**Myoelectric prosthetic hand, one adult size**

**Who needs it**
- Orthopaedic workshops fit it to the forearm prostheses that they build. The wearer opens and closes it with two muscle signals.
- They want a plain, strong hand that they can service themselves.

**Targets**
- Pinch: 50 N between fingertips and thumb tip.
- Opening: 100 mm between the tips.
- Finger speed: 45°/s on a freshly charged battery.
- Payload: 2 kg hung from the fingers.
- A grip holds without current. With a flat battery, less than 120 N between the tips must open the hand.
- The wearer sets the hand's roll angle with the other hand: 300° or more, with at most 3 N m. The payload must not turn it.

**Size and mass**
- At most 185 mm from the wrist's rear face to the fingertips, and 75 mm across the fingers.
- At most 420 g without glove and battery.

**Must fit**
- The socket's 45 mm lamination ring, with four M3 screws 90° apart, 13.7 mm from the hand's rear face.
- A protected two-cell battery in the socket: 7.4 V, 1.5 A at most (11 W).
- Two active electrodes, each with 5 V, ground and signal.

**Environment**
- Worn daily under a cosmetic glove, which keeps out rain and dirt.
- Sweat from the socket reaches the rear of the wrist.

**Business**
- 1,000 a year.
- Factory cost: 900 euros at most.
- The maker is a precision-mechanics firm with machining, sheet work, moulding and printing in house. It has regular suppliers for castings, springs, gears, heat treatment, coatings and electronics.

# The design

**What 50 N between the tips asks**

The finger pads lie 81 mm ahead of the knuckle axis, so 50 N there takes 4.05 N m. The thumb's pad has a lever of 56 mm, which takes 2.8 N m more. If one drive moves both, it needs about 7 N m at the knuckle.

The payload is milder. 20 N at 91 mm, the farthest point of a fingertip, is 1.8 N m. So the pinch sizes the drive, and the payload sizes the wrist and the fingers' sideways strength.

**One motor for five digits**

A second motor for the thumb would free its movement. It would also add 27 g of motor, another gear train and another driver, and the price aim speaks against that. The four fingers therefore swing as one comb. A 37.5 mm link runs from a crank pin, 17.5 mm from the knuckle, to the thumb's tail, 16 mm behind its pivot. The two sides then close against each other. The wearer gets one grip pattern, without finger joints.

**A drive that stands across the palm**

The motor is a coreless 17 x 24 mm type with 6.6 mN m per ampere. I hold it to 1.4 A, inside the battery's limit. At an assumed gear efficiency of 0.6, the ratio must be at least 7 / (0.6 x 0.0066 x 1.4) = 1,260. Speed sets the upper limit. A charged pack gives 8.4 V, about 1 V is lost at 0.3 A of running current, and the motor then turns at 10,700 rpm. For 45°/s, which is 7.5 rpm, that allows 1,430. I choose 8 x 8 x 4 x 5.5 = 1,408.

Along the forearm, the 41 mm drive would fill the space between wrist and knuckle, and it would still need a bevel pair. Across the hand it lies within the fingers' width, and all the drive's axes are parallel, so plain spur gears do.

A stock gearhead for the first 64:1 is some 20 mm long and would push the motor's cap out past the little finger. Two planetary stages of 9, 27 and 63 teeth, module 0.3, share one ring gear and take 6.9 mm. An 18:72 pair follows, then a 12-tooth pinion on a sector cut from a 66-tooth wheel. I rate the drive's peak at 7.5 N m at the knuckle, so the sector's teeth carry 7.5 N m / 23.1 mm = 325 N. I estimate 1,600 MPa on their flanks, so both spur pairs are case-hardened 16MnCr5, and their life must be tested.

**Holding without current, opening by force**

A self-locking worm would hold the grip. It would also bring the whole drive's efficiency to about 0.35, and the pinch would then take over 2 A. I use a wrap spring after the planetary stages instead. Six coils of 0.8 mm square wire press outward in a hardened ring. Load from the fingers pushes on a wire end and spreads the coil, so that it grips. The motor's driver first draws the other end along, which frees it. With 40 N mm of drag, 36 rad of wrap and a friction of 0.1, it holds 40 x (e^3.6 - 1), or about 1.4 N m. I rate it at 1 N m, for the wire's sake.

The hand must still open with a flat battery, so a slip clutch sits between lock and fingers. At the knuckle it would have to slip at 11 N m. On the 72-tooth wheel it needs 2 N m. Two bronze linings at a mean radius of 9.8 mm, under 1,000 N from two nested disc springs, give 2 x 0.1 x 1,000 x 9.8 mm = 2 N m. The lock never sees more than 2.4 / 4 = 0.6 N m.

**A frame of flat plates**

A frame milled from solid would be stiff, but most of the block would become chips. Three laser-cut 7075 plates, 3, 4 and 3 mm thick, serve the price better. The drive housing and the thumb's pin double as posts between the upper two.

The 5 mm steel knuckle shaft runs in two bronze bushes. The ring and little fingers overhang the frame: 20 N on the little finger's pad loads the tie rod, 14 mm ahead of the shaft, with 20 x 66.5 / 14 = 95 N, and the shaft with the other 75 N. That acts 27 mm outside the side plate and bends the shaft with about 170 MPa, which hardened and tempered steel takes.

**Fingers, and a thumb that lands between two of them**

Each digit is a 4 mm core of 7075 with a TPU cover moulded round it. Steel cores would add about 15 g a finger (3 cm³ at 5 g/cm³ more), which would use up the mass limit. Sideways, 20 N at the tip gives about 95 MPa beside the 6 mm tie-rod hole. A 2 mm core would see four times that.

The thumb closes on the 8 mm gap between index and middle finger, so that it presses on both. The overlap is only about 1.7 mm on each. Both fingers stay full on that side, and a 2 mm steel pin across each of the three tips backs the strips.

**A wrist that drags, and wires that don't twist**

A disc spring of 390 N clamps a laminate ring between sleeve and base. With a friction of 0.3 at 19 mm, plus the washer's share inside, it slips at about 2.7 N m, or 2.3 when worn. A fingertip load of 20 N tilts the joint with 2.8 N m, and 390 N x 22 mm = 8.6 N m keeps it shut. A pin in an arc groove stops the turn at 170° each way.

The board sits in the wrist sleeve, on the socket's side of the joint. Motor and angle sensor are fed through a slip ring in the hollow stud. An O-ring in the lid and a squeezed grommet round the three leads keep sweat from the board.

**Building it and getting back in**

The drive is closed by its lock ring and tested by its lead before it goes in. The clutch is run in and set on a torque rig. The frame is built up from the gear plate, with index finger, sector, thumb and middle finger; the side plate closes it. The drive goes in from the side, and ring and little finger follow. Two dowels and four M2 screws join the hand to the wrist.

For service the cap pulls off and four M1.6 screws free the drive, once its lead is out of its socket. Three screws free the lid.

**Against the brief**

- Pinch 50 N: not shown yet. 1.4 A gives 7.8 N m against 7, without the glove's resistance. That and the assumed efficiency are to be tested.
- Opening 100 mm: met. The pads' middles are 105 mm apart at the stop, and 102.5 mm where the controller halts.
- Speed 45°/s: to be tested. On a charged battery I calculate 45.5°/s, which leaves almost no margin; at 7.4 V it falls to about 39°/s. Another 0.15 V lost in bridge, slip ring and leads brings it under 45, so the motor must change, or the ratio come down toward 1,260, which uses up the pinch's margin.
- Payload 2 kg: met. It asks 1.8 N m, and the clutch holds at least 8.8. 95 MPa in the fingers and 170 in the shaft stay far below yield, about 500 and 900 MPa.
- Grip without current: met by calculation. A full grip loads the lock, rated at 1 N m, with 1.5 / 4 = 0.38 N m. It settles back by an estimated 0.25 mm at the tips.
- Forced opening below 120 N: about 80 N, and 94 N at a friction of 0.12. To be tested.
- Wrist: 340°, met. The 2.7 N m is to be tested. The payload asks 1.1 N m at most, also met.
- Length 163 mm of 185 and width 68 mm of 75: met.
- Mass: I budgeted 320 g, and the pieces add up to an estimated 366 g. That is inside 420 g, to be weighed.
- Socket: four M3 threads 90° apart at 13.7 mm, met. Sleeve and ring are both 45 mm, so their clearance must still be set.
- Electrode supply: 5 V, ground and signal, met.
- Battery: about 1.43 A against 1.5. The current limit's tolerance comes on top, and has to be worked out.
- Sweat: the seal is to be tested. The socket's four M3 holes go through the sleeve's 3.25 mm wall, so their screws need sealant too.
- Daily wear: not shown. A number of grips must be agreed, and gears, lock and pads tested to it.
- Cost: not costed; prices for 1,000 a year must be gathered. The single motor, the link and the flat plates and cores serve it.

Weak spots: a full grip asks 1.5 N m of a clutch that may slip at 1.6, so its grease and setting matter, and its slip must be measured when worn. Small things are held only on the narrow strips. The spur gears are open and depend on the glove.

design.py (build123d, millimetres) builds the pieces and their assembly, and ends with product, the parts list, where each made piece names the folder of its shop programs. Its other words: bodies: what moves as one, the first standing still; joins: how the copies of a body hold; joints: a tree, each at 0 in the pose drawn; holds_by: the pair that keeps a setting, or hand, or load; stops: copies that meet at the end of a range; loops: pins that close a linkage; couples: gears, screws, belts and cables; cables: drawn only; order: each copy with the way it comes from, and how far; show: about six seconds of the product at work; stands: false if it is held, hung or bolted down; mounted: what a wall, door or bench holds; planet: wheels on a carrier; part_of: the larger machine; yearly: how many are made in a year; spec: the ratings, loads, sizes and flows of such a product; drives: what moves each axis; tools: tool points with their payload. Part 1 of 3:

FILE: design.py
"""Myoelectric hand: one motor swings four fingers and, through a link, the thumb; the wrist is turned by hand.

x runs from the wrist's rear face to the fingertips, y from the palm to the back, z toward the little finger.
"""
import cmath
import functools
import math

from build123d import *


# ---- Axes
AXIS_Z = 23.5
DRIVE = (39, 0)
KNUCKLE = (72.5, 16.5)
THUMB = (71, -33.5)
FINGER_ANGLE = -20               # the finger roots against the wrist axis
SHUT, OPEN = -7.5, 34            # the tips open 100 mm; the pads meet at -7, and the rest of the way squeezes them
SPARE_TRAVEL = 0.6               # of the sector beyond SHUT: then its pin stops it, before a worn thumb can wedge between the fingers
WRIST_TURN = 170                 # each way

# ---- Fits
PRESS = 0.02                     # a ground pin is this much over its reamed hole
TURNED_PRESS = 0.03              # a turned bush or spigot likewise
WIDE_PRESS = 0.04                # on seats of 14 to 22 mm
RUN = 0.04                       # a sliding shaft or pilot is this much under its hole
BUSH_RUN = 0.06                  # a shaft in a pressed bush; half of it is left when the bore has closed
SEAT = 0.006                     # a ball bearing's inner ring sits this tight (k5 to m5); its outer ring slides in an H7 hole
END_PLAY = 0.1                   # between machined faces
FLOAT = 0.4                      # where the thickness of sheet or laminate counts
EDGE = 0.3                       # lead-in chamfer
TAPPED = {1.6: 0.35, 2: 0.4, 2.5: 0.45, 3: 0.5}
CLEAR = {1.6: 1.7, 2: 2.2, 2.5: 2.7, 3: 3.2}

# ---- Wrist; stations along its axis
WRIST_D = 45                     # enters a 45 mm lamination ring of the socket
SLEEVE_FROM, SLEEVE_TO = 1, 21.5
SOCKET_SCREW_AT, SOCKET_SCREW_ANGLES = 13.7, (45, 135, 225, 315)
CAVITY_D, POCKET_D, ROUGH_BORE, CAVITY_TO = 41.5, 38.5, 26, 16.3
POCKET_AT, POCKET_ARC, POCKET_W, POCKET_TO = 16, (23, 97), 6, 18.3
LOBE_AT, LOBE_R, LOBE_FROM, LOBE_FILLET = 16.3, 3, 8, 2.1    # seats of the board
LOBE_ANGLES, LOBE_THREAD = (90, 210, 330), 5
LAND_D, LAND_TO = 32.8, 22.1     # centres the friction ring
RECESS_D, RECESS_FROM = 23, 18.7
STOP_AT, STOP_D, STOP_LENGTH, GROOVE_W, GROOVE_FROM = 14, 3, 6, 3.4, 20
PAD_W, PAD_TO = 7, 26.5          # on the base, lengthens the stop pin's seat
RING_D, RING_BORE, RING_T = 44, 33, 1
LID_T, LID_SPIGOT, LID_BORE, LID_TO = 2, CAVITY_D - 0.1, 38, 3.7
LID_WELL_D, LID_WELL_T = 20, 1                                               # its middle is thinner
SEAL_CORD, SEAL_FROM, SEAL_W, SEAL_ROOT = 1, 1.7, 1.3, CAVITY_D - 1.6        # O-ring 39 x 1: stretched 2%, squeezed 20%, it fills 75% of the groove
LEAD_EXIT, GROMMET_HOLE = (0, -14.5), 6.5                    # the board's plugs pass the hole before the grommet shuts it
BASE_D, BASE_FROM, BASE_TO = 47, 22.5, 24.5
EAR_TO, EAR_IN, EAR_T, EAR_SCREW = 30, 13.5, 3, (27.3, 16.5)
FAR_EAR_IN, FAR_EAR_T, EAR_DOWEL_AT, EAR_DOWEL_D, EAR_DOWEL_HOLE = 9.5, 4, 12, 2.5, 2.5
STUD_FROM, STUD_THREAD_TO = 10.4, 14.8
JOURNAL_D, JOURNAL_FROM, STUD_FLANGE_D, STUD_FLANGE_FROM = 12, 16.1, 22, 19.2
STUD_PILOT, STUD_SCREW_AT, STUD_SCREW_ANGLES = 9, 8.3, (45, 135, 225, 315)
STUD_BORE, STUD_MOUTH = 6.5, 0.5                                                         # takes a 6.5 mm capsule slip ring
SLIP_RING_L, SLIP_RING_FLANGE, SLIP_RING_LIP, ROTOR_D, ROTOR_FROM = 11, 8.5, 0.6, 3, 7.5
ROTOR_SLEEVE = (5.4, 2.8, 2.6)   # silicone tube: outside, bore, length; squeezed between the rotor and the board's slot
WRIST_BUSH_D, WRIST_BUSH_FLANGE, WRIST_BUSH_LIP = 14, 20, 0.8

# ---- Friction stacks of wrist and slip clutch: keyed washer, disc spring and nut
STACK_THREAD, STACK_PITCH, STACK_FLATS = 11, 0.75, 9.5
KEYED_D, KEYED_T, NUT_FLATS, NUT_T = 23, 1, 14, 2.5
DISC_D, DISC_BORE = 22.5, 11.2   # DIN 2093
WRIST_DISC = (0.6, 1.4, 0.95)    # series C: thickness, free height, set height (390 N)
CLUTCH_DISC, CLUTCH_DISCS = (0.8, 1.45, 1.15), 2             # series B, likewise; nested, they give 1000 N, and 1400 N at most

# ---- Board, in the wrist's own frame
BOARD_D, BOARD_T = 38, 1
BOARD_SLOT = (8, 5)                          # the slip ring's plugs pass it, and it holds the rotor
BOARD_FACE = LOBE_FROM - BOARD_T             # its sockets face the lid
PICOBLADE, PICO_LOCK = (3, 4.2, 5.5, 3.4), (2, 6.2, 6.8, 2)  # Molex 53261-0371 and 504050-0291: poles, depth, width, height
JST_SH = (4, 4.3, 6, 2.9)                    # JST SM04B-SRSS-TB, likewise: a contact for each of the motor's four cores; the battery's plug doesn't enter it
PLUG_IN, PLUG_OUT, SOCKET_WALL = 3, 1, 0.3
SOCKETS = {"open": ((10.2, 3.4), 90, PICOBLADE), "close": ((-10.2, 3.4), 90, PICOBLADE),      # mouth, the way the plug goes in, kind
           "motor": ((0, 5.4), 90, JST_SH), "battery": ((4, -7), 0, PICO_LOCK),
           "sensor": ((-4.5, -7), 180, PICOBLADE)}

PLATE_T, GEAR_PLATE_T, HALF_W = 3, 4, 19
PLATE_FROM = BASE_TO + 0.3       # the laser-cut edges stand clear of the base: the two dowels alone place the hand
FAR_Z, GEAR_PLATE_Z, SIDE_Z = 3.5, 11.5, 32
FAR_TOP, GEAR_PLATE_TOP, SIDE_TOP = FAR_Z + PLATE_T, GEAR_PLATE_Z + GEAR_PLATE_T, SIDE_Z + PLATE_T
POSTS, POST_D, POST_SPIGOT, POST_POCKET = [(35, -13.5), (35, 13.5), (54, 13.5)], 5.5, 4, 1
BLOCK_Z, BLOCK_SCREWS = 26, [(58.8, 13.5), (60.9, 9)]
BLOCK_DOWEL, DOWEL_D, DOWEL_DEPTH = (57, 4), 3, 2
LIMIT_AT, LIMIT_ANGLE, LIMIT_D = 15, 226, 4                  # the sector's stop pin, from the knuckle
SENSOR_AT, SENSOR_ANGLE, SENSOR, SENSOR_SUNK = 10.5, 222, (3, 4.1, 1.5), 0.5     # Hall sensor under the block
MAGNET_D, MAGNET_L, MAGNET_SUNK = 4, 3, 1                    # on the sector
# The slip ring's front leads plug into those of motor and sensor behind the drive: mouth, level of the underside, kind
LEAD_SOCKETS = {"motor": ((34.5, 16), GEAR_PLATE_TOP, (2, 7, 4.8, 3.4)), "sensor": ((38, 15.5), SIDE_Z - 3.4, (3, 7, 6, 3.4))}
MAGNET_SHORT = 8                 # degrees that it is short of the sensor when the hand is open: there the signal rises by 40 mV a degree

# ---- Drive housing and cap
HOUSING_D, HOUSING_BORE, NECK_D, NECK_TO = 24, 21, 24.5, 48.5
FLANGE_D, FLANGE_T, FLANGE_FLAT, FLANGE_HOLE = 31.6, 2, 14.2, 1.8
FLANGE_SCREW_AT, FLANGE_SCREW_ANGLES = 14, (53, 143, 233, 323)
NECK_RINGS, NECK_RING_W, NECK_RING_DEPTH = (38.2, 39.1, 40, 40.9, 41.8), 0.4, 0.2
SNAP_FROM, SNAP_W, SNAP_DEPTH = 44, 1.8, 0.5
BEAD_ANGLES, BEAD_ARC, BEAD_GRIP, BEAD_BACK = (130, 310), 30, 0.35, 30    # the cap goes oval over two beads: on with 50 N, off with 75 N
KEY_ANGLE, KEY_W, KEY_H = 40, 3, 1.5                         # a lug keeps the cap from turning on the motor's wires
WALL_FROM, WALL_TO = 27, 28.5                                # the wall that carries the motor
CAP_D, CAP_FROM, CAP_TO, CAP_ROUND, CAP_WALL, CAP_SKIRT, CAP_RIM = 28.4, 43.5, 54.5, 4, 1.5, 25.7, 1.3
CAP_RIBS, CAP_RIB_PITCH, CAP_FIRST_RIB = 30, 9, 240          # the side toward the wrist is plain
WIRE_WAY_AT, WIRE_WAY_ANGLE, WIRE_WAY_D, LEAD_SLEEVE_D = 14.6, 219, 3, 2.8

# ---- Motor, of the stock size 1724
MOTOR_D, MOTOR_L, MOTOR_BOSS, MOTOR_FRONT, TERMINAL_Z = 17, 24, 6, 2, 50.8
MOTOR_SCREW_AT, MOTOR_SCREW_ANGLES = 5, (0, 120, 240)

# ---- Wrap-spring back-lock
LOCK_D, LOCK_BORE, LOCK_HOLE, LOCK_FROM, LOCK_FLOOR_T, LOCK_H = 21.5, 18.5, 11.5, 13.4, 0.6, 6
LOCK_Z, LOCK_SEAT = LOCK_FROM + LOCK_FLOOR_T + END_PLAY, LOCK_D + WIDE_PRESS
LOCK_TO = LOCK_Z + LOCK_H
SPRING_WIRE, SPRING_PITCH, SPRING_COILS, SPRING_FREE_D = 0.8, 0.83, 6, 19.2      # square wire; it drags with 40 N mm, and holds 1 N m at a friction of 0.1
STRUT_ANGLE, STRUT_BEND, STRUT_END = 40, 1.6, 2              # each end of the wire: how far it is bent in, the radius, its end face from the lug's middle
LEDGE_D, LEDGE_H = 16.8, 0.3     # the coil's seat in the ring: it keeps the lower strut before the lug, wherever the cam floats
CAM_HEX, LUG_TO, LUG_PLAY, LUG_FILLET = 4, 8, 3, 1.6         # the play is in degrees, to each side
DRIVER_D, DRIVER_BORE, DRIVER_GAP, DRIVER_ROUND, NOTCH_ROUND = 16, 6.2, 0.15, 2, 0.5
CAM_D = DRIVER_BORE - RUN        # the cam's hub carries the driver, and keeps the lug's side force off the planets
LOCK_SHAFT_HEX = CAM_HEX - 2 * RUN       # a milled hexagon in a broached one; torque centres the cam on it
GREASE_ANGLES, GREASE_D = (120, 240), 3                      # holes between the driver's pins, which hold a store of grease

# ---- Gears: module, teeth, profile shift, backlash
SUN_GEAR, PLANET_GEAR, RING_GEAR = (0.3, 9, 0.4, 0.01), (0.3, 27, -0.4, 0.03), (0.3, 63, -0.4, -0.01)
LOCK_GEAR, WHEEL_GEAR = (0.4, 18, 0, 0.03), (0.4, 72, 0, 0.03)
PINION_GEAR, SECTOR_GEAR = (0.7, 12, 0.4, 0.03), (0.7, 66, -0.4, 0.03)
RING_GEAR_D, RING_GEAR_TIPS, RING_GEAR_ROOTS = 21, 18.25, 19.4
PLANET_ANGLES, PLANET_W, PLANET_PLAY = (60, 180, 300), 2.5, 0.03
CARRIER_D, CARRIER_T, LIGHT_PRESS = 16, 1.5, 0.012
SPLINE_D, SPLINE_BORE, SPLINE_PLAY = 3, 2.25, 0.01
CARRIER_Z = LOCK_TO + PLANET_W + 2 * END_PLAY
STAGES = (CARRIER_Z + CARRIER_T + END_PLAY, LOCK_TO + END_PLAY)      # the planets' levels, from the motor down
WHEEL_Z, WHEEL_W = 7.4, 3
SECTOR_Z, SECTOR_FIRST_GAP, SECTOR_TEETH = 16, 37, 13
SHOULDER = 0.2                   # between a gear's face and a bearing's inner ring
# Ball bearings: bore, outside, width, inner ring, flange diameter and thickness
F684, B684, F685 = (4, 9, 2.5, 5.2, 10.3, 0.6), (4, 9, 4, 5.6, 0, 0), (5, 11, 3, 6.8, 12.5, 0.8)
PINION_JOURNAL, PINION_BUSH_D, PINION_BUSH_FLANGE, PINION_BUSH_LIP = 6, 8, 10, 0.6

# ---- Slip clutch: the wheel's web lies between two bronze linings that run wet, in the gears' own grease
WEB_Z, WEB_T, WEB_D, WHEEL_BORE = 7.7, 1.3, 22.4, 12
LINING_D, LINING_BORE, LINING_T = 22.2, 17, 0.5
HUB_FROM, HUB_FLANGE_D, HUB_FLANGE_T, HUB_BOSS, HUB_HEX, HUB_WELL, HUB_SEAT = 1.2, 22, 1.2, 7.6, 5, 7.5, 5.5

# ---- Digits; each lies along its own x from its pivot
CORE_T, COVER_T, COVER_ROUND, THUMB_T, THUMB_ROUND, DRAFT = 4, 9.5, 2.2, 11, 2.7, 1.5
# Half widths at the tip. Index and middle finger stay full on the thumb's side, so that its pad lands on both of theirs
FREE_TIP, PINCH_TIP, THUMB_TIP, TIP_TAPER, PAD_ROUND = 3.3, 5.1, 5.9, 26, 0.5
GATE_MARK_D, GATE_MARK_H, SEAM_W, SEAM_H, COVER_BLEND = 3.5, 0.15, 0.3, 0.1, 0.5
# A steel pin across each of the three cores' tips reaches out under the strips on which the pads meet: its place and length
PAD_PIN_D, FINGER_PAD_PIN, THUMB_PAD_PIN = 2, ((78, -25), 6), ((56.7, 8.7), 10)
INDEX_Z, MIDDLE_Z, RING_Z, LITTLE_Z, THUMB_Z = 9, 27, 44.5, 62, 18      # middle planes
HUB_R, SHAFT_D, TIE_AT, TIE_D = 6.2, 5, 14, 6
CRANK, TAIL, LINK_L, PIN_D = (14, -10.5), 16, 37.5, 4
LINK_T, LINK_EYE, LINK_W, LINK_BUSH_D, LINK_LEAD_IN, COLLAR_D = 3, 4.2, 5, 5.5, 0.2, 6.5
TAIL_SEAT, TAIL_HEAD_D, TAIL_SINK = 5, 6, 6.2                # the tail pin's seat
SECTOR_WINDOW, SECTOR_WINDOW_D = (4, -8.6), 8.5              # saves weight
LINK_Z = SECTOR_Z + CORE_T + FLOAT / 2
TIE_SLEEVE_D, BRASS_D, KNUCKLE_SLEEVE_D, THRUST_D, SPACER_BORE = 8, 8.5, 9, 11, 5.1
BUSH_D, BUSH_FLANGE, BUSH_LIP, THUMB_BUSH_D, SHIM_T = 6.5, 8.5, 0.5, 7, 0.4
SLOTTED_D, SLOTTED_H, SLOTTED_L, SLOT_W = 10, 2.2, 7, 1
END_THREAD = 8.5                 # depth of the threads in shaft and tie rod
# Covers, from the palm side round the tip to the back: x, y, corner radius
LONG_SKIN = [(21.5, -7.3, 3), (24.8, -5.3, 2), (47, -5.3, 2), (64.4, -14.3, 2), (77.6, -30, 3), (91.5, -30, 3.6), (71.6, -8.6, 4), (46, 7.7, 4)]
RING_SKIN = [(20, -7.9, 3), (24, -5.6, 2), (42, -5.4, 2), (60.6, -14.4, 2), (69.6, -26, 3), (84, -26.4, 3.8), (67, -5.8, 4), (41, 8.4, 4)]
LITTLE_SKIN = [(18.6, -7.2, 3), (23.3, -3.3, 2), (30.7, -2, 2), (49.6, -7.9, 2), (63, -19, 3), (77.2, -17.8, 3.6), (56, 0.9, 4), (28, 11, 4)]
THUMB_SKIN = [(9.5, -8.9, 20), (41, -7.2, 5), (67.6, 14, 3), (57, 13.4, 3), (38.4, 1.8, 4), (22.5, 1, 6), (3, 7.5, 10)]
# The flat pad that is cut across each tip: its middle, and the way it faces
LONG_PAD, RING_PAD, LITTLE_PAD, THUMB_PAD = ((81, -28), -90), ((74, -24.2), -90), ((66.5, -16.7), -90), ((58, 11.1), 82)
# Cores inside the covers, and the holes that key the covers on: x, y, diameter
LONG_CORE = [(24.5, -3.5, 3), (47.4, -3.5, 3), (66, -13, 3), (FINGER_PAD_PIN[0], 1.9), ((81.5, -24.8), 1.7), (70.6, -9.5, 3), (45.5, 6.2, 3)]
RING_CORE = [(23.7, -3.8, 3), (42.4, -3.6, 3), (62.3, -13, 3), ((73.6, -19.5), 2), (65.8, -7.2, 3), (40.6, 6.4, 3)]
LITTLE_CORE = [(22.8, -1.6, 3), (30.8, -0.2, 3), (51.5, -6, 3), ((66.3, -12.2), 1.9), (55.3, -0.3, 3), (27.8, 8.9, 3)]
THUMB_CORE = [(9.5, -7, 10), (40.2, -5.5, 3), (THUMB_PAD_PIN[0], 1.8), (39.2, 0, 3), (22.2, -0.7, 6), (2.5, 5.8, 6)]
LONG_KEYS = [(35, 1.3, 4), (46, 1, 4), (56.5, -4.2, 4), (67.5, -11, 2.8)]
RING_KEYS = [(32, 1.4, 4), (42, 1.2, 4), (52.5, -4.1, 4), (63.3, -10, 2.8)]
LITTLE_KEYS = [(31, 3.9, 4), (42, 0.4, 3.5), (53, -3.3, 2.8)]
THUMB_KEYS = [(12, -2, 4), (39.6, -2.7, 2.5)]

# ---- Leads
WIRE_D, MOTOR_WIRE_D, SENSOR_WIRE_D, RING_WIRE_D, PLUG_Z = 1.1, 1, 0.7, 0.5, 3.75
CORE_GAP = 0.05                  # between the cores of a ribbon
LEAD_ROWS, GROMMET_GRIP = {"close": -1, "open": 0, "battery": 1}, 1.2      # the ribbons lie on each other in the grommet, and are gripped up to this station


def polar(radius, angle, centre=(0, 0)):
    return centre[0] + radius * math.cos(math.radians(angle)), centre[1] + radius * math.sin(math.radians(angle))


def bearing_to(a, b):
    return math.degrees(math.atan2(b[1] - a[1], b[0] - a[0]))


def meeting(a, from_a, b, from_b, side):
    """The point at these distances from a and b, to the left (1) or right (-1) of the way from a to b."""
    span = math.dist(a, b)
    return polar(from_a, bearing_to(a, b) + side * math.degrees(math.acos((from_a**2 + span**2 - from_b**2) / (2 * from_a * span))), a)


def centres(a, b):
    return a[0] * (a[1] + b[1]) / 2


def tip_d(gear):
    return gear[0] * (gear[1] + 2 + 2 * gear[2])


def meshed(a, teeth_a, turn_a, b, teeth_b):
    """How far the wheel at b is turned to mesh with the wheel at a."""
    way = bearing_to(a, b)
    return way + 180 + (180 + (way - turn_a) * teeth_a) / teeth_b


PINION = meeting(DRIVE, centres(LOCK_GEAR, WHEEL_GEAR), KNUCKLE, centres(PINION_GEAR, SECTOR_GEAR), -1)
PINION_TURN = meshed(KNUCKLE, SECTOR_GEAR[1], FINGER_ANGLE, PINION, PINION_GEAR[1])
LOCK_TURN = meshed(PINION, WHEEL_GEAR[1], PINION_TURN, DRIVE, LOCK_GEAR[1])
PLANET_AT = centres(SUN_GEAR, PLANET_GEAR)
STAGE_RATIO = 1 + RING_GEAR[1] / SUN_GEAR[1]
TIE = polar(TIE_AT, FINGER_ANGLE, KNUCKLE)
CRANK_PIN = polar(math.hypot(*CRANK), FINGER_ANGLE + bearing_to((0, 0), CRANK), KNUCKLE)
TAIL_PIN = meeting(THUMB, TAIL, CRANK_PIN, LINK_L, 1)
THUMB_ANGLE = bearing_to(TAIL_PIN, THUMB)
LIMIT_PIN = polar(LIMIT_AT, LIMIT_ANGLE, KNUCKLE)
SENSOR_SPOT = polar(SENSOR_AT, SENSOR_ANGLE, KNUCKLE)
MAGNET_SPOT = polar(SENSOR_AT, SENSOR_ANGLE - FINGER_ANGLE - OPEN - MAGNET_SHORT)
WIRE_WAY = polar(WIRE_WAY_AT, WIRE_WAY_ANGLE, DRIVE)
EAR_SCREWS = [(EAR_SCREW[0], side * EAR_SCREW[1]) for side in (-1, 1)]
EAR_DOWELS = [(EAR_SCREW[0], side * EAR_DOWEL_AT) for side in (-1, 1)]
FLANGE_SCREWS = [polar(FLANGE_SCREW_AT, angle, DRIVE) for angle in FLANGE_SCREW_ANGLES]
COMB_FROM, COMB_TO = INDEX_Z - CORE_T / 2, LITTLE_Z + CORE_T / 2
SHORT_SLEEVE = SECTOR_Z - INDEX_Z - CORE_T / 2
LONG_SLEEVE = RING_Z - MIDDLE_Z - CORE_T
UP = (Align.CENTER, Align.CENTER, Align.MIN)
DOWN = (Align.CENTER, Align.CENTER, Align.MAX)


# ---------------------------------------------------------------- sketches and features
def outline(*items):
    """A face from items in anticlockwise order: (x, y, radius) is a rounded corner, ((x, y), radius) a round end."""
    rounds = [(complex(*item[0]), item[1]) if len(item) == 2 else (complex(*item[:2]), 0) for item in items]
    ways = [(b - a) / abs(b - a) * cmath.exp(1j * math.asin((ra - rb) / abs(b - a))) for (a, ra), (b, rb) in zip(rounds, rounds[1:] + rounds[:1])]
    arcs = []
    for item, (centre, radius), before, after in zip(items, rounds, ways[-1:] + ways, ways):
        turn = cmath.phase(after / before)
        if len(item) == 2:
            turn %= math.tau
        else:
            radius = math.copysign(item[2], turn)
            centre += 1j * before * radius - before * item[2] * abs(math.tan(turn / 2))
        points = [centre - 1j * before * radius * cmath.exp(1j * turn * part) for part in (0, 0.5, 1)]
        arcs.append([Vector(p.real, p.imag) for p in points])
    edges = []
    for arc, following in zip(arcs, arcs[1:] + arcs[:1]):
        if (arc[0] - arc[2]).length > 1e-6:
            edges.append(Edge.make_three_point_arc(*arc))
        edges.append(Edge.make_line(arc[2], following[0]))
    return Face(Wire(edges))


def half_section(*corners):
    """The half section of a turned piece from (diameter, z) or (diameter, z, chamfer)."""
    points, spots = [], [Vector(corner[0] / 2, 0, corner[1]) for corner in corners]
    for corner, before, spot, after in zip(corners, spots[-1:] + spots, spots, spots[1:] + spots[:1]):
        points += [spot + (other - spot).normalized() * corner[2] for other in (before, after)] if len(corner) == 3 else [spot]
    return Face(Wire.make_polygon(points))


def gear_face(gear, circles=None):
    """Involute teeth of 20 degrees, the first one on +x. circles: root and tip diameter, where they aren't the usual ones."""
    module, teeth, shift, backlash = gear
    pressure, pitch = math.radians(20), module * teeth / 2
    root, tip = (d / 2 for d in circles or (tip_d(gear) - 4.5 * module, tip_d(gear)))
    base, thick = pitch * math.cos(pressure), module * (math.pi / 2 + 2 * shift * math.tan(pressure)) - backlash
    involute = lambda angle: math.tan(angle) - angle
    half = lambda r: math.degrees(thick / (2 * pitch) + involute(pressure) - involute(math.acos(min(base / r, 1))))
    radii = [max(base, root) + (tip - max(base, root)) * part for part in (0, 0.15, 0.4, 0.7, 1)]
    edges = []
    for middle in (360 * k / teeth for k in range(teeth)):
        for side in (-1, 1):
            edges.append(Edge.make_spline([Vector(polar(r, middle + side * half(r))) for r in radii]))
            if root < base:
                edges.append(Edge.make_line(*(polar(r, middle + side * half(base)) for r in (root, base))))
        edges.append(Edge.make_three_point_arc(*(polar(tip, middle + side * half(tip)) for side in (-1, 0, 1))))
        edges.append(Edge.make_three_point_arc(*(polar(root, middle + turn) for turn in (half(root), 180 / teeth, 360 / teeth - half(root)))))
    return Face(Wire.combine(edges)[0])


def hexagon(flats):
    return Face(Wire.make_polygon([polar(flats / math.sqrt(3), 60 * k) for k in range(6)]))


def pin_hole(d, depth, chamfer=0.0):
    """A drilled hole that goes down from z = 0, with its point."""
    mouth = [(d + 2 * chamfer, 0), (d, -chamfer)] if chamfer else [(d, 0)]
    return Solid.revolve(half_section((0, 0), *mouth, (d, -depth), (0, -depth - 0.3 * d)), 360, Axis.Z)


def sunk_head(screw):
    return 2.24 * screw + 0.05


def countersunk(screw, depth):
    """The hole for an ISO 10642 screw, down from z = 0."""
    head, d = sunk_head(screw), CLEAR[screw]
    return Solid.revolve(half_section((0, 0), (head, 0), (d, (d - head) / 2), (d, -depth), (0, -depth)), 360, Axis.Z)


def through(d, thickness, chamfer=0.0):
    """A hole through a plate that stands on z = 0, with a lead-in on top."""
    mouth = [(d, thickness - chamfer), (d + 2 * chamfer, thickness)] if chamfer else [(d, thickness)]
    return Solid.revolve(half_section((0, 0), (d, 0), *mouth, (0, thickness)), 360, Axis.Z)


def turned(*corners):
    with BuildPart() as piece:
        revolve(half_section(*corners), Axis.Z)
    return piece.part


def tube(d, bore, length, chamfer=EDGE):
    return turned((bore, 0), (d, 0, chamfer), (d, length, chamfer), (bore, length, chamfer))


def flanged_bush(d, bore, length, flange, lip, press=TURNED_PRESS):
    """The flange lies under z = 0."""
    return turned((bore, -lip, 0.2), (flange, -lip), (flange, 0), (d + press, 0), (d + press, length, EDGE), (bore, length))


def stack_flats(top):
    """Two flats for a keyed washer, from this level down."""
    with BuildPart() as piece:
        with Locations(*((0, side * (STACK_FLATS / 2 + 1), top) for side in (-1, 1))):
            Box(STACK_THREAD, 2, top, align=DOWN)
    return piece.part


# ---------------------------------------------------------------- wrist; z is the station along its axis
def cavity_face():
    """The sleeve's cavity between the three seats of the board."""
    with BuildSketch() as sketch:
        Circle(POCKET_D / 2)
        with PolarLocations(LOBE_AT + LOBE_R, len(LOBE_ANGLES), LOBE_ANGLES[0]):
            SlotCenterToCenter(2 * LOBE_R, 2 * LOBE_R, mode=Mode.SUBTRACT)
        fillet([v for v in sketch.vertices() if abs(math.hypot(v.X, v.Y) - POCKET_D / 2) < 1e-3], LOBE_FILLET)
    return sketch.sketch


def arc_slot(radius, start, end, width):
    with BuildSketch() as sketch:
        SlotArc(Edge.make_three_point_arc(*(polar(radius, angle) for angle in (start, (start + end) / 2, end))), width)
    return sketch.face()


def pocket_faces():
    """Three deeper pockets between the seats."""
    return [arc_slot(POCKET_AT, angle + POCKET_ARC[0], angle + POCKET_ARC[1], POCKET_W) for angle in LOBE_ANGLES]


GROOVE_SWEEP = WRIST_TURN - math.degrees((GROOVE_W - STOP_D) / 2 / STOP_AT)


def stop_groove_face():
    return arc_slot(STOP_AT, -GROOVE_SWEEP, GROOVE_SWEEP, GROOVE_W)


def sleeve_blank():
    return turned((CAVITY_D, SLEEVE_FROM, EDGE), (WRIST_D, SLEEVE_FROM, EDGE), (WRIST_D, SLEEVE_TO, EDGE), (LAND_D, SLEEVE_TO),
                  (LAND_D, LAND_TO, 0.2), (RECESS_D, LAND_TO, EDGE), (RECESS_D, RECESS_FROM), (WRIST_BUSH_D, RECESS_FROM),
                  (WRIST_BUSH_D, CAVITY_TO, EDGE), (ROUGH_BORE, CAVITY_TO), (ROUGH_BORE, LOBE_FROM), (CAVITY_D, LOBE_FROM))


def make_wrist_sleeve():
    with BuildPart() as piece:
        add(sleeve_blank())
        extrude(Pos(0, 0, LOBE_FROM) * cavity_face(), CAVITY_TO - LOBE_FROM, mode=Mode.SUBTRACT)
        extrude([Pos(0, 0, CAVITY_TO) * face for face in pocket_faces()], POCKET_TO - CAVITY_TO, dir=(0, 0, 1), mode=Mode.SUBTRACT)
        extrude(Pos(0, 0, GROOVE_FROM) * stop_groove_face(), LAND_TO - GROOVE_FROM, dir=(0, 0, 1), mode=Mode.SUBTRACT)
        with Locations(*(Pos(*polar(LOBE_AT, angle), LOBE_FROM) * Rot(180, 0, 0) for angle in LOBE_ANGLES)):
            add(pin_hole(2, LOBE_THREAD + 1), mode=Mode.SUBTRACT)
        with Locations(*(Rot(0, 0, angle) * Pos(WRIST_D / 2, 0, SOCKET_SCREW_AT) * Rot(0, 90, 0) for angle in SOCKET_SCREW_ANGLES)):
            add(pin_hole(3, 4, EDGE), mode=Mode.SUBTRACT)        # M3 for the socket's four screws
    return piece.part


def lid_blank():
    return turned((0, 0), (WRIST_D, 0, EDGE), (WRIST_D, SLEEVE_FROM), (LID_SPIGOT, SLEEVE_FROM), (LID_SPIGOT, LID_TO, EDGE), (LID_BORE, LID_TO), (LID_BORE, LID_T),
                  (LID_WELL_D, LID_T), (LID_WELL_D, LID_WELL_T), (0, LID_WELL_T))


def make_wrist_lid():
    with BuildPart() as piece:
        add(lid_blank())
        revolve(half_section((SEAL_ROOT, SEAL_FROM), (WRIST_D, SEAL_FROM), (WRIST_D, SEAL_FROM + SEAL_W), (SEAL_ROOT, SEAL_FROM + SEAL_W)), Axis.Z, mode=Mode.SUBTRACT)
        with Locations(LEAD_EXIT):
            add(through(GROMMET_HOLE, LID_T), mode=Mode.SUBTRACT)
        with Locations(*(Pos(*polar(LOBE_AT, angle)) * Rot(180, 0, 0) for angle in LOBE_ANGLES)):
            add(countersunk(2, LID_T), mode=Mode.SUBTRACT)
    return piece.part


# Each plate is screwed up against a pair of ears: the level of their underside, their thickness, their inner side, the screws' hole
EARS = [(SIDE_TOP - AXIS_Z, EAR_T, EAR_IN, CLEAR[2]), (GEAR_PLATE_TOP - AXIS_Z, FAR_EAR_T, FAR_EAR_IN, 2)]


def make_base():
    far = EARS[1][0]
    with BuildPart() as piece:
        with BuildSketch(Plane.XY.offset(BASE_TO)):
            for level, thick, inner, _ in EARS:
                with Locations(*((side * (inner + HALF_W) / 2, level + thick / 2) for side in (-1, 1))):
                    Rectangle(HALF_W - inner, thick)
            Circle(BASE_D / 2, mode=Mode.INTERSECT)
        extrude(amount=EAR_TO - BASE_TO)
        with Locations((FAR_EAR_IN, far, BASE_TO)):
            Box(HALF_W - FAR_EAR_IN, PAD_W / 2 - far, PAD_TO - BASE_TO, align=Align.MIN)
        revolve(half_section((STUD_PILOT, BASE_FROM, EDGE), (BASE_D, BASE_FROM, EDGE), (BASE_D, BASE_TO), (STUD_PILOT, BASE_TO)), Axis.Z)
        for level, thick, _, d in EARS:
            with Locations(*(Pos(y, level, x) * Rot(-90, 0, 0) for x, y in EAR_SCREWS)):
                add(through(d, thick), mode=Mode.SUBTRACT)
        with Locations(*(Pos(y, far, x) * Rot(90, 0, 0) for x, y in EAR_DOWELS)):
            add(pin_hole(EAR_DOWEL_D + RUN, EAR_DOWEL_HOLE, 0.2), mode=Mode.SUBTRACT)
        with Locations(*((*polar(STUD_SCREW_AT, angle), BASE_TO) for angle in STUD_SCREW_ANGLES)):
            add(countersunk(2, BASE_TO - BASE_FROM), mode=Mode.SUBTRACT)
        with Locations((STOP_AT, 0, BASE_FROM)):
            add(through(STOP_D - PRESS, PAD_TO - BASE_FROM, EDGE), mode=Mode.SUBTRACT)
    return piece.part


def make_wrist_stud():
    journal = JOURNAL_D - RUN - WIDE_PRESS
    with BuildPart() as piece:
        revolve(half_section((STUD_BORE, STUD_FROM, STUD_MOUTH), (STACK_THREAD, STUD_FROM, 0.5), (STACK_THREAD, JOURNAL_FROM), (journal, JOURNAL_FROM, 0.2),
                             (journal, STUD_FLANGE_FROM), (STUD_FLANGE_D, STUD_FLANGE_FROM, EDGE), (STUD_FLANGE_D, BASE_FROM), (STUD_PILOT - RUN, BASE_FROM),
                             (STUD_PILOT - RUN, BASE_TO, 0.2), (STUD_BORE, BASE_TO, STUD_MOUTH)), Axis.Z)
        add(stack_flats(JOURNAL_FROM), mode=Mode.SUBTRACT)
        with Locations(*((*polar(STUD_SCREW_AT, angle), STUD_FLANGE_FROM) for angle in STUD_SCREW_ANGLES)):
            add(through(2, BASE_FROM - STUD_FLANGE_FROM), mode=Mode.SUBTRACT)
    return piece.part


def make_wrist_bush():
    return flanged_bush(WRIST_BUSH_D, JOURNAL_D, RECESS_FROM - CAVITY_TO, WRIST_BUSH_FLANGE, WRIST_BUSH_LIP, WIDE_PRESS)


def flat_ring(d, bore, thickness):
    with BuildPart() as piece:
        with BuildSketch():
            Circle(d / 2)
            Circle(bore / 2, mode=Mode.SUBTRACT)
        extrude(amount=thickness)
    return piece.part


def make_friction_ring():
    return flat_ring(RING_D, RING_BORE, RING_T)


def make_keyed_washer():
    with BuildPart() as piece:
        Cylinder(KEYED_D / 2, KEYED_T, align=UP)
        with BuildSketch():
            Circle(STACK_THREAD / 2 + 0.15)
            Rectangle(KEYED_D, STACK_FLATS + 0.2, mode=Mode.INTERSECT)
        extrude(amount=KEYED_T, mode=Mode.SUBTRACT)
    return piece.part


def make_board():
    with BuildPart() as piece:
        with BuildSketch():
            Circle(BOARD_D / 2)
            SlotOverall(*BOARD_SLOT, mode=Mode.SUBTRACT)
            with PolarLocations(LOBE_AT, len(LOBE_ANGLES), -LOBE_ANGLES[0]):      # it lies face down
                Circle(CLEAR[2] / 2, mode=Mode.SUBTRACT)
        extrude(amount=BOARD_T)
    return piece.part


# ---------------------------------------------------------------- frame; the plates keep the hand's x and y
def side_plate_face():
    return outline((PLATE_FROM, -HALF_W, 0.5), (45.5, -HALF_W, 8), (60.3, -34, 5), (THUMB, 4.7), (69.5, -25.3, 6), (63.4, -7, 4),
                   (60.3, 0.3, 2.2), (64, 7.2, 5), (KNUCKLE, 5.2), (52, HALF_W, 20), (PLATE_FROM, HALF_W, 0.5))


def housing_hole_face(d):
    """Open to the slot in which the motor's lead comes down with the drive."""
    with BuildSketch() as sketch:
        with Locations(DRIVE):
            Circle(d / 2)
        SlotCenterPoint(polar(WIRE_WAY_AT / 2, WIRE_WAY_ANGLE, DRIVE), WIRE_WAY, WIRE_WAY_D)
    return sketch.face()


def make_side_plate():
    with BuildPart() as piece:
        extrude(side_plate_face(), PLATE_T)
        extrude(housing_hole_face(HOUSING_D), PLATE_T, dir=(0, 0, 1), mode=Mode.SUBTRACT)
        for d, spots in ((BUSH_D, [KNUCKLE]), (3, [THUMB]), (CLEAR[2], EAR_SCREWS), (CLEAR[1.6], BLOCK_SCREWS), (1.6, FLANGE_SCREWS)):
            with Locations(*spots):
                add(through(d, PLATE_T), mode=Mode.SUBTRACT)
        with Locations(BLOCK_DOWEL):
            Cylinder((DOWEL_D + RUN) / 2, DOWEL_DEPTH, align=UP, mode=Mode.SUBTRACT)
    return piece.part


def gear_plate_face():
    return outline((PLATE_FROM, -HALF_W, 1), (38.5, -HALF_W, 4), (45, -13.5, 4), (56.5, -15, 5), (THUMB, 5), (69, -12, 12),
                   (71, 8.5, 3), (KNUCKLE, 6.3), (52, HALF_W, 20), (PLATE_FROM, HALF_W, 1))


# Reamed holes: diameter, places, lead-in. Recesses that centre the lock ring and take a bush's flange: diameter, place, depth
GEAR_PLATE_HOLES = [(F685[1], [DRIVE], 0), (PINION_BUSH_D, [PINION], 0), (BUSH_D, [KNUCKLE], EDGE), (3, [THUMB], EDGE),
                    (POST_SPIGOT, POSTS, 0), (LIMIT_D - PRESS, [LIMIT_PIN], EDGE)]
GEAR_PLATE_RECESSES = [(LOCK_SEAT + RUN, DRIVE, GEAR_PLATE_TOP - LOCK_FROM + END_PLAY), (PINION_BUSH_FLANGE + 0.2, PINION, PINION_BUSH_LIP)]


def make_gear_plate():
    with BuildPart() as piece:
        extrude(gear_plate_face(), GEAR_PLATE_T)
        for d, spots, lead_in in [*GEAR_PLATE_HOLES, (CLEAR[2], EAR_SCREWS, 0), (EAR_DOWEL_D - PRESS, EAR_DOWELS, 0.2)]:
            with Locations(*spots):
                add(through(d, GEAR_PLATE_T, lead_in), mode=Mode.SUBTRACT)
        for d, spot, depth in GEAR_PLATE_RECESSES:
            with Locations((*spot, GEAR_PLATE_T)):
                Cylinder(d / 2, depth, align=DOWN, mode=Mode.SUBTRACT)
    return piece.part


CLUTCH_HOLE = KEYED_D + 0.6      # the clutch's nut is set through it


def far_plate_face():
    with BuildSketch() as sketch:
        add(outline((31, -15, 1), (33.5, -18.5, 1.5), (PINION, PINION[1] + 18.5), (58, 18.5, 4), (33.5, 18.5, 1.5), (31, 15, 1)))
        with Locations(PINION):
            Circle(CLUTCH_HOLE / 2, mode=Mode.SUBTRACT)
    return sketch.face()


def make_far_plate():
    with BuildPart() as piece:
        extrude(far_plate_face(), PLATE_T, dir=(0, 0, 1))
        with Locations(DRIVE):
            add(through(F684[1], PLATE_T, 0.2), mode=Mode.SUBTRACT)
        with Locations(*((*spot, PLATE_T) for spot in POSTS)):       # the posts' feet keep the lock shaft upright
            Cylinder(POST_SPIGOT / 2, POST_POCKET, align=DOWN, mode=Mode.SUBTRACT)
        with Locations(*(Pos(*spot) * Rot(180, 0, 0) for spot in POSTS)):
            add(countersunk(2.5, PLATE_T), mode=Mode.SUBTRACT)
    return piece.part


POST_L = GEAR_PLATE_Z - FAR_TOP


def make_post():
    foot, top = 0.2 - POST_POCKET, POST_L + GEAR_PLATE_T - 0.2
    return turned((2.5, foot), (POST_SPIGOT - RUN / 2, foot, 0.2), (POST_SPIGOT - RUN / 2, 0), (POST_D, 0, 0.2), (POST_D, POST_L),
                  (POST_SPIGOT + TURNED_PRESS, POST_L), (POST_SPIGOT + TURNED_PRESS, top, EDGE), (2.5, top))


def block_face():
    return outline((PINION, 5.7), (62.3, 3, 6.5), (67.2, 9.2, 1), (62.3, 16.5, 2), (55.5, 16.5, 2), (53, 3, 10))


BLOCK_T, BLOCK_RELIEF, BLOCK_RELIEF_DEPTH = SIDE_Z - BLOCK_Z, 7, 0.7


def make_bearing_block():
    with BuildPart() as piece:
        extrude(block_face(), BLOCK_T)
        with Locations(PINION):
            add(turned((0, 0), (B684[1] + 0.4, 0), (B684[1], 0.2), (B684[1], B684[2]), (BLOCK_RELIEF, B684[2]),
                       (BLOCK_RELIEF, B684[2] + BLOCK_RELIEF_DEPTH), (0, B684[2] + BLOCK_RELIEF_DEPTH)), mode=Mode.SUBTRACT)
        with Locations(SENSOR_SPOT):                             # groove for the sensor and its lead
            Box(30, SENSOR[1] + 0.1, SENSOR_SUNK, align=UP, mode=Mode.SUBTRACT)
        for d, spots in ((DOWEL_D - PRESS, [BLOCK_DOWEL]), (1.6, BLOCK_SCREWS)):
            with Locations(*spots):
                add(through(d, BLOCK_T), mode=Mode.SUBTRACT)
    return piece.part


def make_knuckle_bush():
    return flanged_bush(BUSH_D, SHAFT_D, PLATE_T, BUSH_FLANGE, BUSH_LIP)


def make_pinion_bush():
    return flanged_bush(PINION_BUSH_D, PINION_JOURNAL, GEAR_PLATE_T - PINION_BUSH_LIP, PINION_BUSH_FLANGE, PINION_BUSH_LIP)


PIN_NUT_END, PIN_THREAD = 3.4, 4.4       # the end that stands out of a plate, and its thread
PIN_ENDS = (GEAR_PLATE_Z - PIN_NUT_END, SIDE_TOP + PIN_NUT_END)


def make_thumb_pin():
    """Also the frame's front post; z is the level in the hand. Its M3 ends are h8 in the plates' holes."""
    low, high = PIN_ENDS
    end, journal = 3, SHAFT_D - BUSH_RUN
    return turned((0, low), (end, low, 0.4), (end, GEAR_PLATE_TOP), (journal, GEAR_PLATE_TOP, 0.1), (journal, SIDE_Z, 0.1), (end, SIDE_Z), (end, high, 0.4), (0, high))


# ---------------------------------------------------------------- drive; z is the level in the hand
FLANGE_TOP = SIDE_TOP + FLANGE_T
NECK_GROOVES = [*((z, NECK_RING_W, NECK_RING_DEPTH) for z in NECK_RINGS), (SNAP_FROM, SNAP_W, SNAP_DEPTH)]


def housing_blank():
    """It stands on the gear plate, centred by the lock ring; its land and flange set the side plate."""
    body, land, step = HOUSING_D - 0.2, HOUSING_D - RUN, LOCK_TO + EDGE
    return turned((LOCK_D, GEAR_PLATE_TOP, EDGE), (body, GEAR_PLATE_TOP, EDGE), (body, SIDE_Z - 1), (land, SIDE_Z), (land, SIDE_TOP), (FLANGE_D, SIDE_TOP),
                  (FLANGE_D, FLANGE_TOP, EDGE), (NECK_D, FLANGE_TOP), (NECK_D, NECK_TO, EDGE), (HOUSING_BORE, NECK_TO, EDGE), (HOUSING_BORE, WALL_TO),
                  (MOTOR_BOSS, WALL_TO), (MOTOR_BOSS, WALL_FROM), (RING_GEAR_D, WALL_FROM), (RING_GEAR_D, step + 0.5), (LOCK_D, step))


def wire_notch_face():
    with BuildSketch() as sketch:
        with Locations(polar(WIRE_WAY_AT + 1, WIRE_WAY_ANGLE)):
            SlotCenterToCenter(2, WIRE_WAY_D, rotation=WIRE_WAY_ANGLE)
    return sketch.face()


def make_drive_housing():
    with BuildPart() as piece:
        add(housing_blank())
        for z, width, depth in NECK_GROOVES:
            revolve(half_section((NECK_D - 2 * depth, z), (NECK_D + 1, z), (NECK_D + 1, z + width), (NECK_D - 2 * depth, z + width)), Axis.Z, mode=Mode.SUBTRACT)
        with BuildSketch(Plane.XY.offset(SIDE_TOP)):             # flat toward the base, wire notch, screw holes
            with Locations((-FLANGE_FLAT - 2, 0)):
                Rectangle(4, FLANGE_D)
            add(wire_notch_face())
            with Locations(*(polar(FLANGE_SCREW_AT, angle) for angle in FLANGE_SCREW_ANGLES)):
                Circle(FLANGE_HOLE / 2)
        extrude(amount=FLANGE_T, mode=Mode.SUBTRACT)
        with Locations(Rot(0, 0, KEY_ANGLE) * Pos(HOUSING_BORE / 2 + 1, 0, NECK_TO)):
            Box(4, KEY_W, KEY_H, align=DOWN, mode=Mode.SUBTRACT)
        with Locations(*(Pos(*polar(MOTOR_SCREW_AT, angle), WALL_FROM) * Rot(180, 0, 0) for angle in MOTOR_SCREW_ANGLES)):
            add(countersunk(1.6, WALL_TO - WALL_FROM), mode=Mode.SUBTRACT)
    return piece.part


def bulge(radius, height, rounding):
    """An upright, round-topped ridge on the line of the motor wires."""
    with BuildPart() as piece:
        with BuildSketch(Plane.XY.offset(CAP_FROM)):
            with Locations(polar(WIRE_WAY_AT - 3.5, WIRE_WAY_ANGLE)):
                SlotCenterToCenter(7, 2 * radius, rotation=WIRE_WAY_ANGLE)
        extrude(amount=height, taper=1)
        fillet(piece.edges().group_by(Axis.Z)[-1], rounding)
    return piece.part


@functools.cache
def make_cap():
    seat, root, bead, ledge = NECK_D + 0.1, NECK_D + 0.4, NECK_D - 2 * BEAD_GRIP, SNAP_FROM + SNAP_W
    ribs_from, ribs_to, slope = CAP_FROM + CAP_RIM, CAP_TO - CAP_ROUND, 1 / math.tan(math.radians(BEAD_BACK))
    crest = ledge - BEAD_GRIP * slope
    with BuildPart() as piece:
        revolve(half_section((0, CAP_FROM), (CAP_D + 0.1, CAP_FROM), (CAP_D + 0.05, ribs_from), (CAP_D - 0.4, ribs_from), (CAP_D - 0.75, CAP_TO), (0, CAP_TO)), Axis.Z)
        fillet(piece.edges().group_by(Axis.Z)[-1], CAP_ROUND)
        with Locations((0, 0, ribs_from)), PolarLocations(CAP_D / 2 - 0.5, CAP_RIBS, CAP_FIRST_RIB, CAP_RIBS * CAP_RIB_PITCH):
            Cone(0.48, 0.36, ribs_to - ribs_from, align=UP)
        add(bulge(2.8, 10.3, 2.5))
        with BuildPart(mode=Mode.SUBTRACT) as hollow:            # a step rests on the neck's rim; the thin skirt below it has room to flex
            revolve(half_section((0, CAP_FROM), (CAP_SKIRT, CAP_FROM), (CAP_SKIRT - 0.15, NECK_TO - 0.8), (seat, NECK_TO - 0.5), (seat - 0.02, NECK_TO),
                                 (NECK_D - 1.6, NECK_TO), (NECK_D - 1.7, CAP_TO - CAP_WALL), (0, CAP_TO - CAP_WALL)), Axis.Z)
            fillet(hollow.edges().group_by(Axis.Z)[-1], 1.5)
        for angle in BEAD_ANGLES:                                # each has a long lead-in, and lets go over its flat back
            revolve(Rot(0, 0, angle - BEAD_ARC / 2) * half_section((root, CAP_FROM), (CAP_SKIRT + 0.2, CAP_FROM), (CAP_SKIRT + 0.2, NECK_TO), (seat, NECK_TO),
                                                                  (root, crest + (root - bead) / 2 * slope), (bead, crest), (bead, crest - 0.3)), Axis.Z, BEAD_ARC)
        add(bulge(WIRE_WAY_D / 2, 8.8, 1.2), mode=Mode.SUBTRACT)
        with Locations(Rot(0, 0, KEY_ANGLE) * Pos(NECK_D / 2, 0, NECK_TO)):
            Box(1.7, KEY_W - FLOAT, KEY_H - 0.3, align=DOWN)
    return piece.part


# ---------------------------------------------------------------- two planetary stages of 8:1 in one ring
RING_GEAR_H = WALL_FROM - LOCK_TO
PLANET_SPOTS = [polar(PLANET_AT, angle) for angle in PLANET_ANGLES]


def ring_teeth_face():
    """The opening of the ring gear; its gaps are the teeth of this face."""
    return gear_face(RING_GEAR, (RING_GEAR_TIPS, RING_GEAR_ROOTS))


def ring_gear_blank():
    seat = RING_GEAR_D + WIDE_PRESS
    return turned((RING_GEAR_TIPS - 0.2, 0), (seat, 0, 0.2), (seat, RING_GEAR_H, EDGE), (RING_GEAR_TIPS - 0.2, RING_GEAR_H))


def make_ring_gear():
    with BuildPart() as piece:
        add(ring_gear_blank())
        extrude(ring_teeth_face(), RING_GEAR_H, dir=(0, 0, 1), mode=Mode.SUBTRACT)
    return piece.part


def make_planet():
    with BuildPart() as piece:
        extrude(gear_face(PLANET_GEAR), PLANET_W, dir=(0, 0, 1))
        add(through(DOWEL_D + PLANET_PLAY, PLANET_W), mode=Mode.SUBTRACT)
    return piece.part

def spline_face():
    """The carrier's opening: the sun's own teeth, cut down."""
    return gear_face((*SUN_GEAR[:3], -SPLINE_PLAY), (SPLINE_BORE, SPLINE_D))


def carrier_blank():
    return turned((SPLINE_BORE, 0), (CARRIER_D, 0), (CARRIER_D, CARRIER_T, 0.2), (SPLINE_BORE, CARRIER_T))


def make_carrier():
    with BuildPart() as piece:
        add(carrier_blank())
        extrude(spline_face(), CARRIER_T, dir=(0, 0, 1), mode=Mode.SUBTRACT)
        with Locations(*PLANET_SPOTS):
            add(through(DOWEL_D - LIGHT_PRESS, CARRIER_T), mode=Mode.SUBTRACT)
    return piece.part


SUN_W, SUN_L, SUN_SEAT = PLANET_W + END_PLAY, PLANET_W + CARRIER_T, SPLINE_D + PRESS


def make_sun():
    """The second stage's sun. Its teeth run on into the first stage's carrier as a spline: their flanks drive, and their ground tips centre it."""
    with BuildPart() as piece:
        extrude(gear_face(SUN_GEAR), SUN_L, dir=(0, 0, 1))
        revolve(half_section((SUN_SEAT, SUN_W), (CARRIER_D, SUN_W), (CARRIER_D, SUN_L), (SUN_SEAT - 0.3, SUN_L), (SUN_SEAT, SUN_L - 0.15)), Axis.Z, mode=Mode.SUBTRACT)
    return piece.part


# ---------------------------------------------------------------- back-lock
# The spring presses outward on the ring. Its two ends are straight struts that point at the cam's lug from both sides.
# Load from the fingers pushes on a strut's end face, along the wire, so that the coil opens and grips: 550 MPa when the clutch slips, 900 at 1 N m.
# The motor's driver first draws the other strut along by its flat: the coil closes and slides, whatever the load. Then its notch turns the lug.
def make_lock_ring():
    height, ledge = LOCK_TO - LOCK_FROM, LOCK_FLOOR_T + LEDGE_H
    return turned((LOCK_HOLE, 0), (LOCK_SEAT, 0, EDGE), (LOCK_SEAT, height, EDGE), (LOCK_BORE, height, EDGE), (LOCK_BORE, ledge), (LEDGE_D, ledge),
                  (LEDGE_D, LOCK_FLOOR_T), (LOCK_HOLE, LOCK_FLOOR_T))


SPRING_Z = LOCK_FROM + LOCK_FLOOR_T + LEDGE_H
COIL_R = (LOCK_BORE - SPRING_WIRE) / 2
COIL_ANGLE = 360 * SPRING_COILS - 2 * STRUT_ANGLE
STRUT_AT, STRUT_FROM = polar(COIL_R - STRUT_BEND, STRUT_ANGLE, (STRUT_BEND, 0))          # where a strut runs into its bend


def strut_face(side):
    with BuildSketch() as sketch:
        with BuildLine():
            Line((STRUT_AT, side * STRUT_END), (STRUT_AT, side * STRUT_FROM))
            TangentArc((STRUT_AT, side * STRUT_FROM), polar(COIL_R, side * STRUT_ANGLE), tangent=(0, side))
        trace(line_width=SPRING_WIRE)
    return sketch.sketch


def make_lock_spring():
    """As fitted; it is wound to SPRING_FREE_D."""
    rise = SPRING_PITCH * COIL_ANGLE / 360
    with BuildPart() as piece:
        add(flat_ring(LOCK_BORE, LOCK_BORE - 2 * SPRING_WIRE, rise + SPRING_WIRE))
        for side, level in ((1, 0), (-1, rise)):
            extrude(Pos(0, 0, level) * strut_face(side), SPRING_WIRE, dir=(0, 0, 1))
    return piece.part


DRIVER_MOUTH = DRIVER_BORE + 2 * EDGE
GREASE_SPOTS = [polar(PLANET_AT, angle) for angle in GREASE_ANGLES]


def cam_face():
    """The lug tapers by its play, so that it meets a strut's end and the notch's wall flat."""
    root = STRUT_END / math.cos(math.radians(LUG_PLAY))
    tip = root - LUG_TO * math.tan(math.radians(LUG_PLAY))
    with BuildSketch() as sketch:
        Circle(CAM_D / 2)
        add(outline((0, -root, 0), (LUG_TO, -tip, EDGE), (LUG_TO, tip, EDGE), (0, root, 0)))
        fillet([v for v in sketch.vertices() if v.X > 0 and abs(math.hypot(v.X, v.Y) - CAM_D / 2) < 1e-3], LUG_FILLET)
    return sketch.face()


def make_lock_cam():
    with BuildPart() as piece:
        extrude(cam_face(), LOCK_H, dir=(0, 0, 1))
        extrude(hexagon(CAM_HEX), LOCK_H, mode=Mode.SUBTRACT)
    return piece.part


def driver_face():
    with BuildSketch() as sketch:
        Circle(DRIVER_D / 2)
        with Locations((STRUT_AT - SPRING_WIRE / 2 - DRIVER_GAP, 0)):        # the flat under the struts
            Rectangle(DRIVER_D, DRIVER_D, align=(Align.MIN, Align.CENTER), mode=Mode.SUBTRACT)
        fillet(sketch.vertices().group_by(Axis.X)[-1], DRIVER_ROUND)
        Circle(DRIVER_BORE / 2, mode=Mode.SUBTRACT)
        Rectangle(DRIVER_D, 2 * STRUT_END, align=(Align.MIN, Align.CENTER), mode=Mode.SUBTRACT)
        for end, radius in ((-1, NOTCH_ROUND), (0, DRIVER_ROUND)):
            fillet(sketch.vertices().filter_by(lambda v: abs(abs(v.Y) - STRUT_END) < 1e-3).group_by(Axis.X)[end], radius)
    return sketch.face()


def make_lock_driver():
    """Also the second stage's carrier."""
    with BuildPart() as piece:
        extrude(driver_face(), LOCK_H, dir=(0, 0, 1))
        revolve(half_section((0, 0), (DRIVER_MOUTH, 0), (0, DRIVER_MOUTH / 2)), Axis.Z, mode=Mode.SUBTRACT)      # lead-in for the cam
        with Locations(*PLANET_SPOTS):
            add(through(DOWEL_D - LIGHT_PRESS, LOCK_H), mode=Mode.SUBTRACT)
        with Locations(*GREASE_SPOTS):
            add(through(GREASE_D, LOCK_H), mode=Mode.SUBTRACT)
    return piece.part


# ---------------------------------------------------------------- spur stages and slip clutch; z is the level in the hand
LOCK_SHAFT_FROM, LOCK_SHAFT_TO, HEX_LEAD_IN = FAR_TOP + F684[5] - F684[2], LOCK_TO - 3 * END_PLAY, 1
LOCK_TEETH = (LOCK_SHAFT_FROM + F684[2] + END_PLAY + SHOULDER, GEAR_PLATE_Z - F685[5] - SHOULDER)


def make_lock_shaft():
    (low, high), corners = LOCK_TEETH, LOCK_SHAFT_HEX / math.cos(math.radians(30))
    with BuildPart() as piece:
        revolve(half_section((0, LOCK_SHAFT_FROM), (F684[0] + SEAT, LOCK_SHAFT_FROM, EDGE), (F684[0] + SEAT, low - SHOULDER), (F684[3], low - SHOULDER), (F684[3], low),
                             (6, low), (6, high + SHOULDER), (F685[0] + SEAT, high + SHOULDER), (F685[0] + SEAT, LOCK_Z - EDGE), (corners, LOCK_Z), (0, LOCK_Z)), Axis.Z)
        extrude(Pos(0, 0, low) * gear_face(LOCK_GEAR), high - low, dir=(0, 0, 1))
        extrude(Pos(0, 0, LOCK_Z) * hexagon(LOCK_SHAFT_HEX), LOCK_SHAFT_TO - LOCK_Z)
        revolve(half_section((F685[0] - 2 * HEX_LEAD_IN, LOCK_SHAFT_TO), (F685[0], LOCK_SHAFT_TO), (F685[0], LOCK_SHAFT_TO - HEX_LEAD_IN)), Axis.Z, mode=Mode.SUBTRACT)
    return piece.part


WEB_TOP = WEB_Z + WEB_T


def make_wheel():
    with BuildPart() as piece:
        extrude(Pos(0, 0, WHEEL_Z) * gear_face(WHEEL_GEAR), WHEEL_W, dir=(0, 0, 1))
        revolve(half_section((0, WHEEL_Z), (WEB_D, WHEEL_Z), (WEB_D, WEB_Z), (WHEEL_BORE, WEB_Z), (WHEEL_BORE, WEB_TOP), (WEB_D, WEB_TOP),
                             (WEB_D, WHEEL_Z + WHEEL_W), (0, WHEEL_Z + WHEEL_W)), Axis.Z, mode=Mode.SUBTRACT)
    return piece.part


def make_clutch_lining():
    return flat_ring(LINING_D, LINING_BORE, LINING_T)


HUB_TO, HUB_JOURNAL_FROM = GEAR_PLATE_Z - END_PLAY, WEB_Z - 0.2
HUB_THREAD_TO = HUB_JOURNAL_FROM - 2 * STACK_PITCH


def hub_blank():
    journal, flange = WHEEL_BORE - RUN, WEB_TOP + LINING_T
    return turned((HUB_WELL, HUB_FROM), (STACK_THREAD, HUB_FROM, 0.5), (STACK_THREAD, HUB_JOURNAL_FROM), (journal, HUB_JOURNAL_FROM, 0.2), (journal, flange),
                  (HUB_FLANGE_D, flange), (HUB_FLANGE_D, flange + HUB_FLANGE_T, EDGE), (HUB_BOSS, flange + HUB_FLANGE_T), (HUB_BOSS, HUB_TO),
                  (HUB_HEX, HUB_TO), (HUB_HEX, HUB_SEAT), (HUB_WELL, HUB_SEAT))


def make_clutch_hub():
    with BuildPart() as piece:
        add(hub_blank())
        extrude(hexagon(HUB_HEX), HUB_TO, mode=Mode.SUBTRACT)
        add(stack_flats(HUB_JOURNAL_FROM), mode=Mode.SUBTRACT)
    return piece.part


PINION_FROM, PINION_TO, PINION_THREAD = HUB_SEAT + 0.2, BLOCK_Z + B684[2] - 0.2, 5.3
PINION_TEETH = (SECTOR_Z - 0.3, SECTOR_Z + CORE_T + 0.3)


def make_pinion_shaft():
    (low, high), journal = PINION_TEETH, PINION_JOURNAL - BUSH_RUN
    with BuildPart() as piece:
        revolve(half_section((0, HUB_TO), (journal, HUB_TO), (journal, GEAR_PLATE_TOP), (7, GEAR_PLATE_TOP), (7, high), (5.5, high),
                             (5.5, BLOCK_Z - FLOAT), (B684[0] + SEAT, BLOCK_Z - FLOAT), (B684[0] + SEAT, PINION_TO, EDGE), (0, PINION_TO)), Axis.Z)
        extrude(Pos(0, 0, low) * gear_face(PINION_GEAR), high - low, dir=(0, 0, 1))
        extrude(Pos(0, 0, PINION_FROM) * hexagon(HUB_HEX - RUN), HUB_TO - PINION_FROM)
        with Locations(Pos(0, 0, PINION_FROM) * Rot(180, 0, 0)):
            add(pin_hole(3, PINION_THREAD + 1), mode=Mode.SUBTRACT)
    return piece.part


LIMIT_SLOT_W = LIMIT_D + FLOAT
LIMIT_SLOT = [LIMIT_ANGLE - FINGER_ANGLE - turn + side * math.degrees(FLOAT / 2 / LIMIT_AT) for turn, side in ((OPEN, 1), (SHUT - SPARE_TRAVEL, -1))]
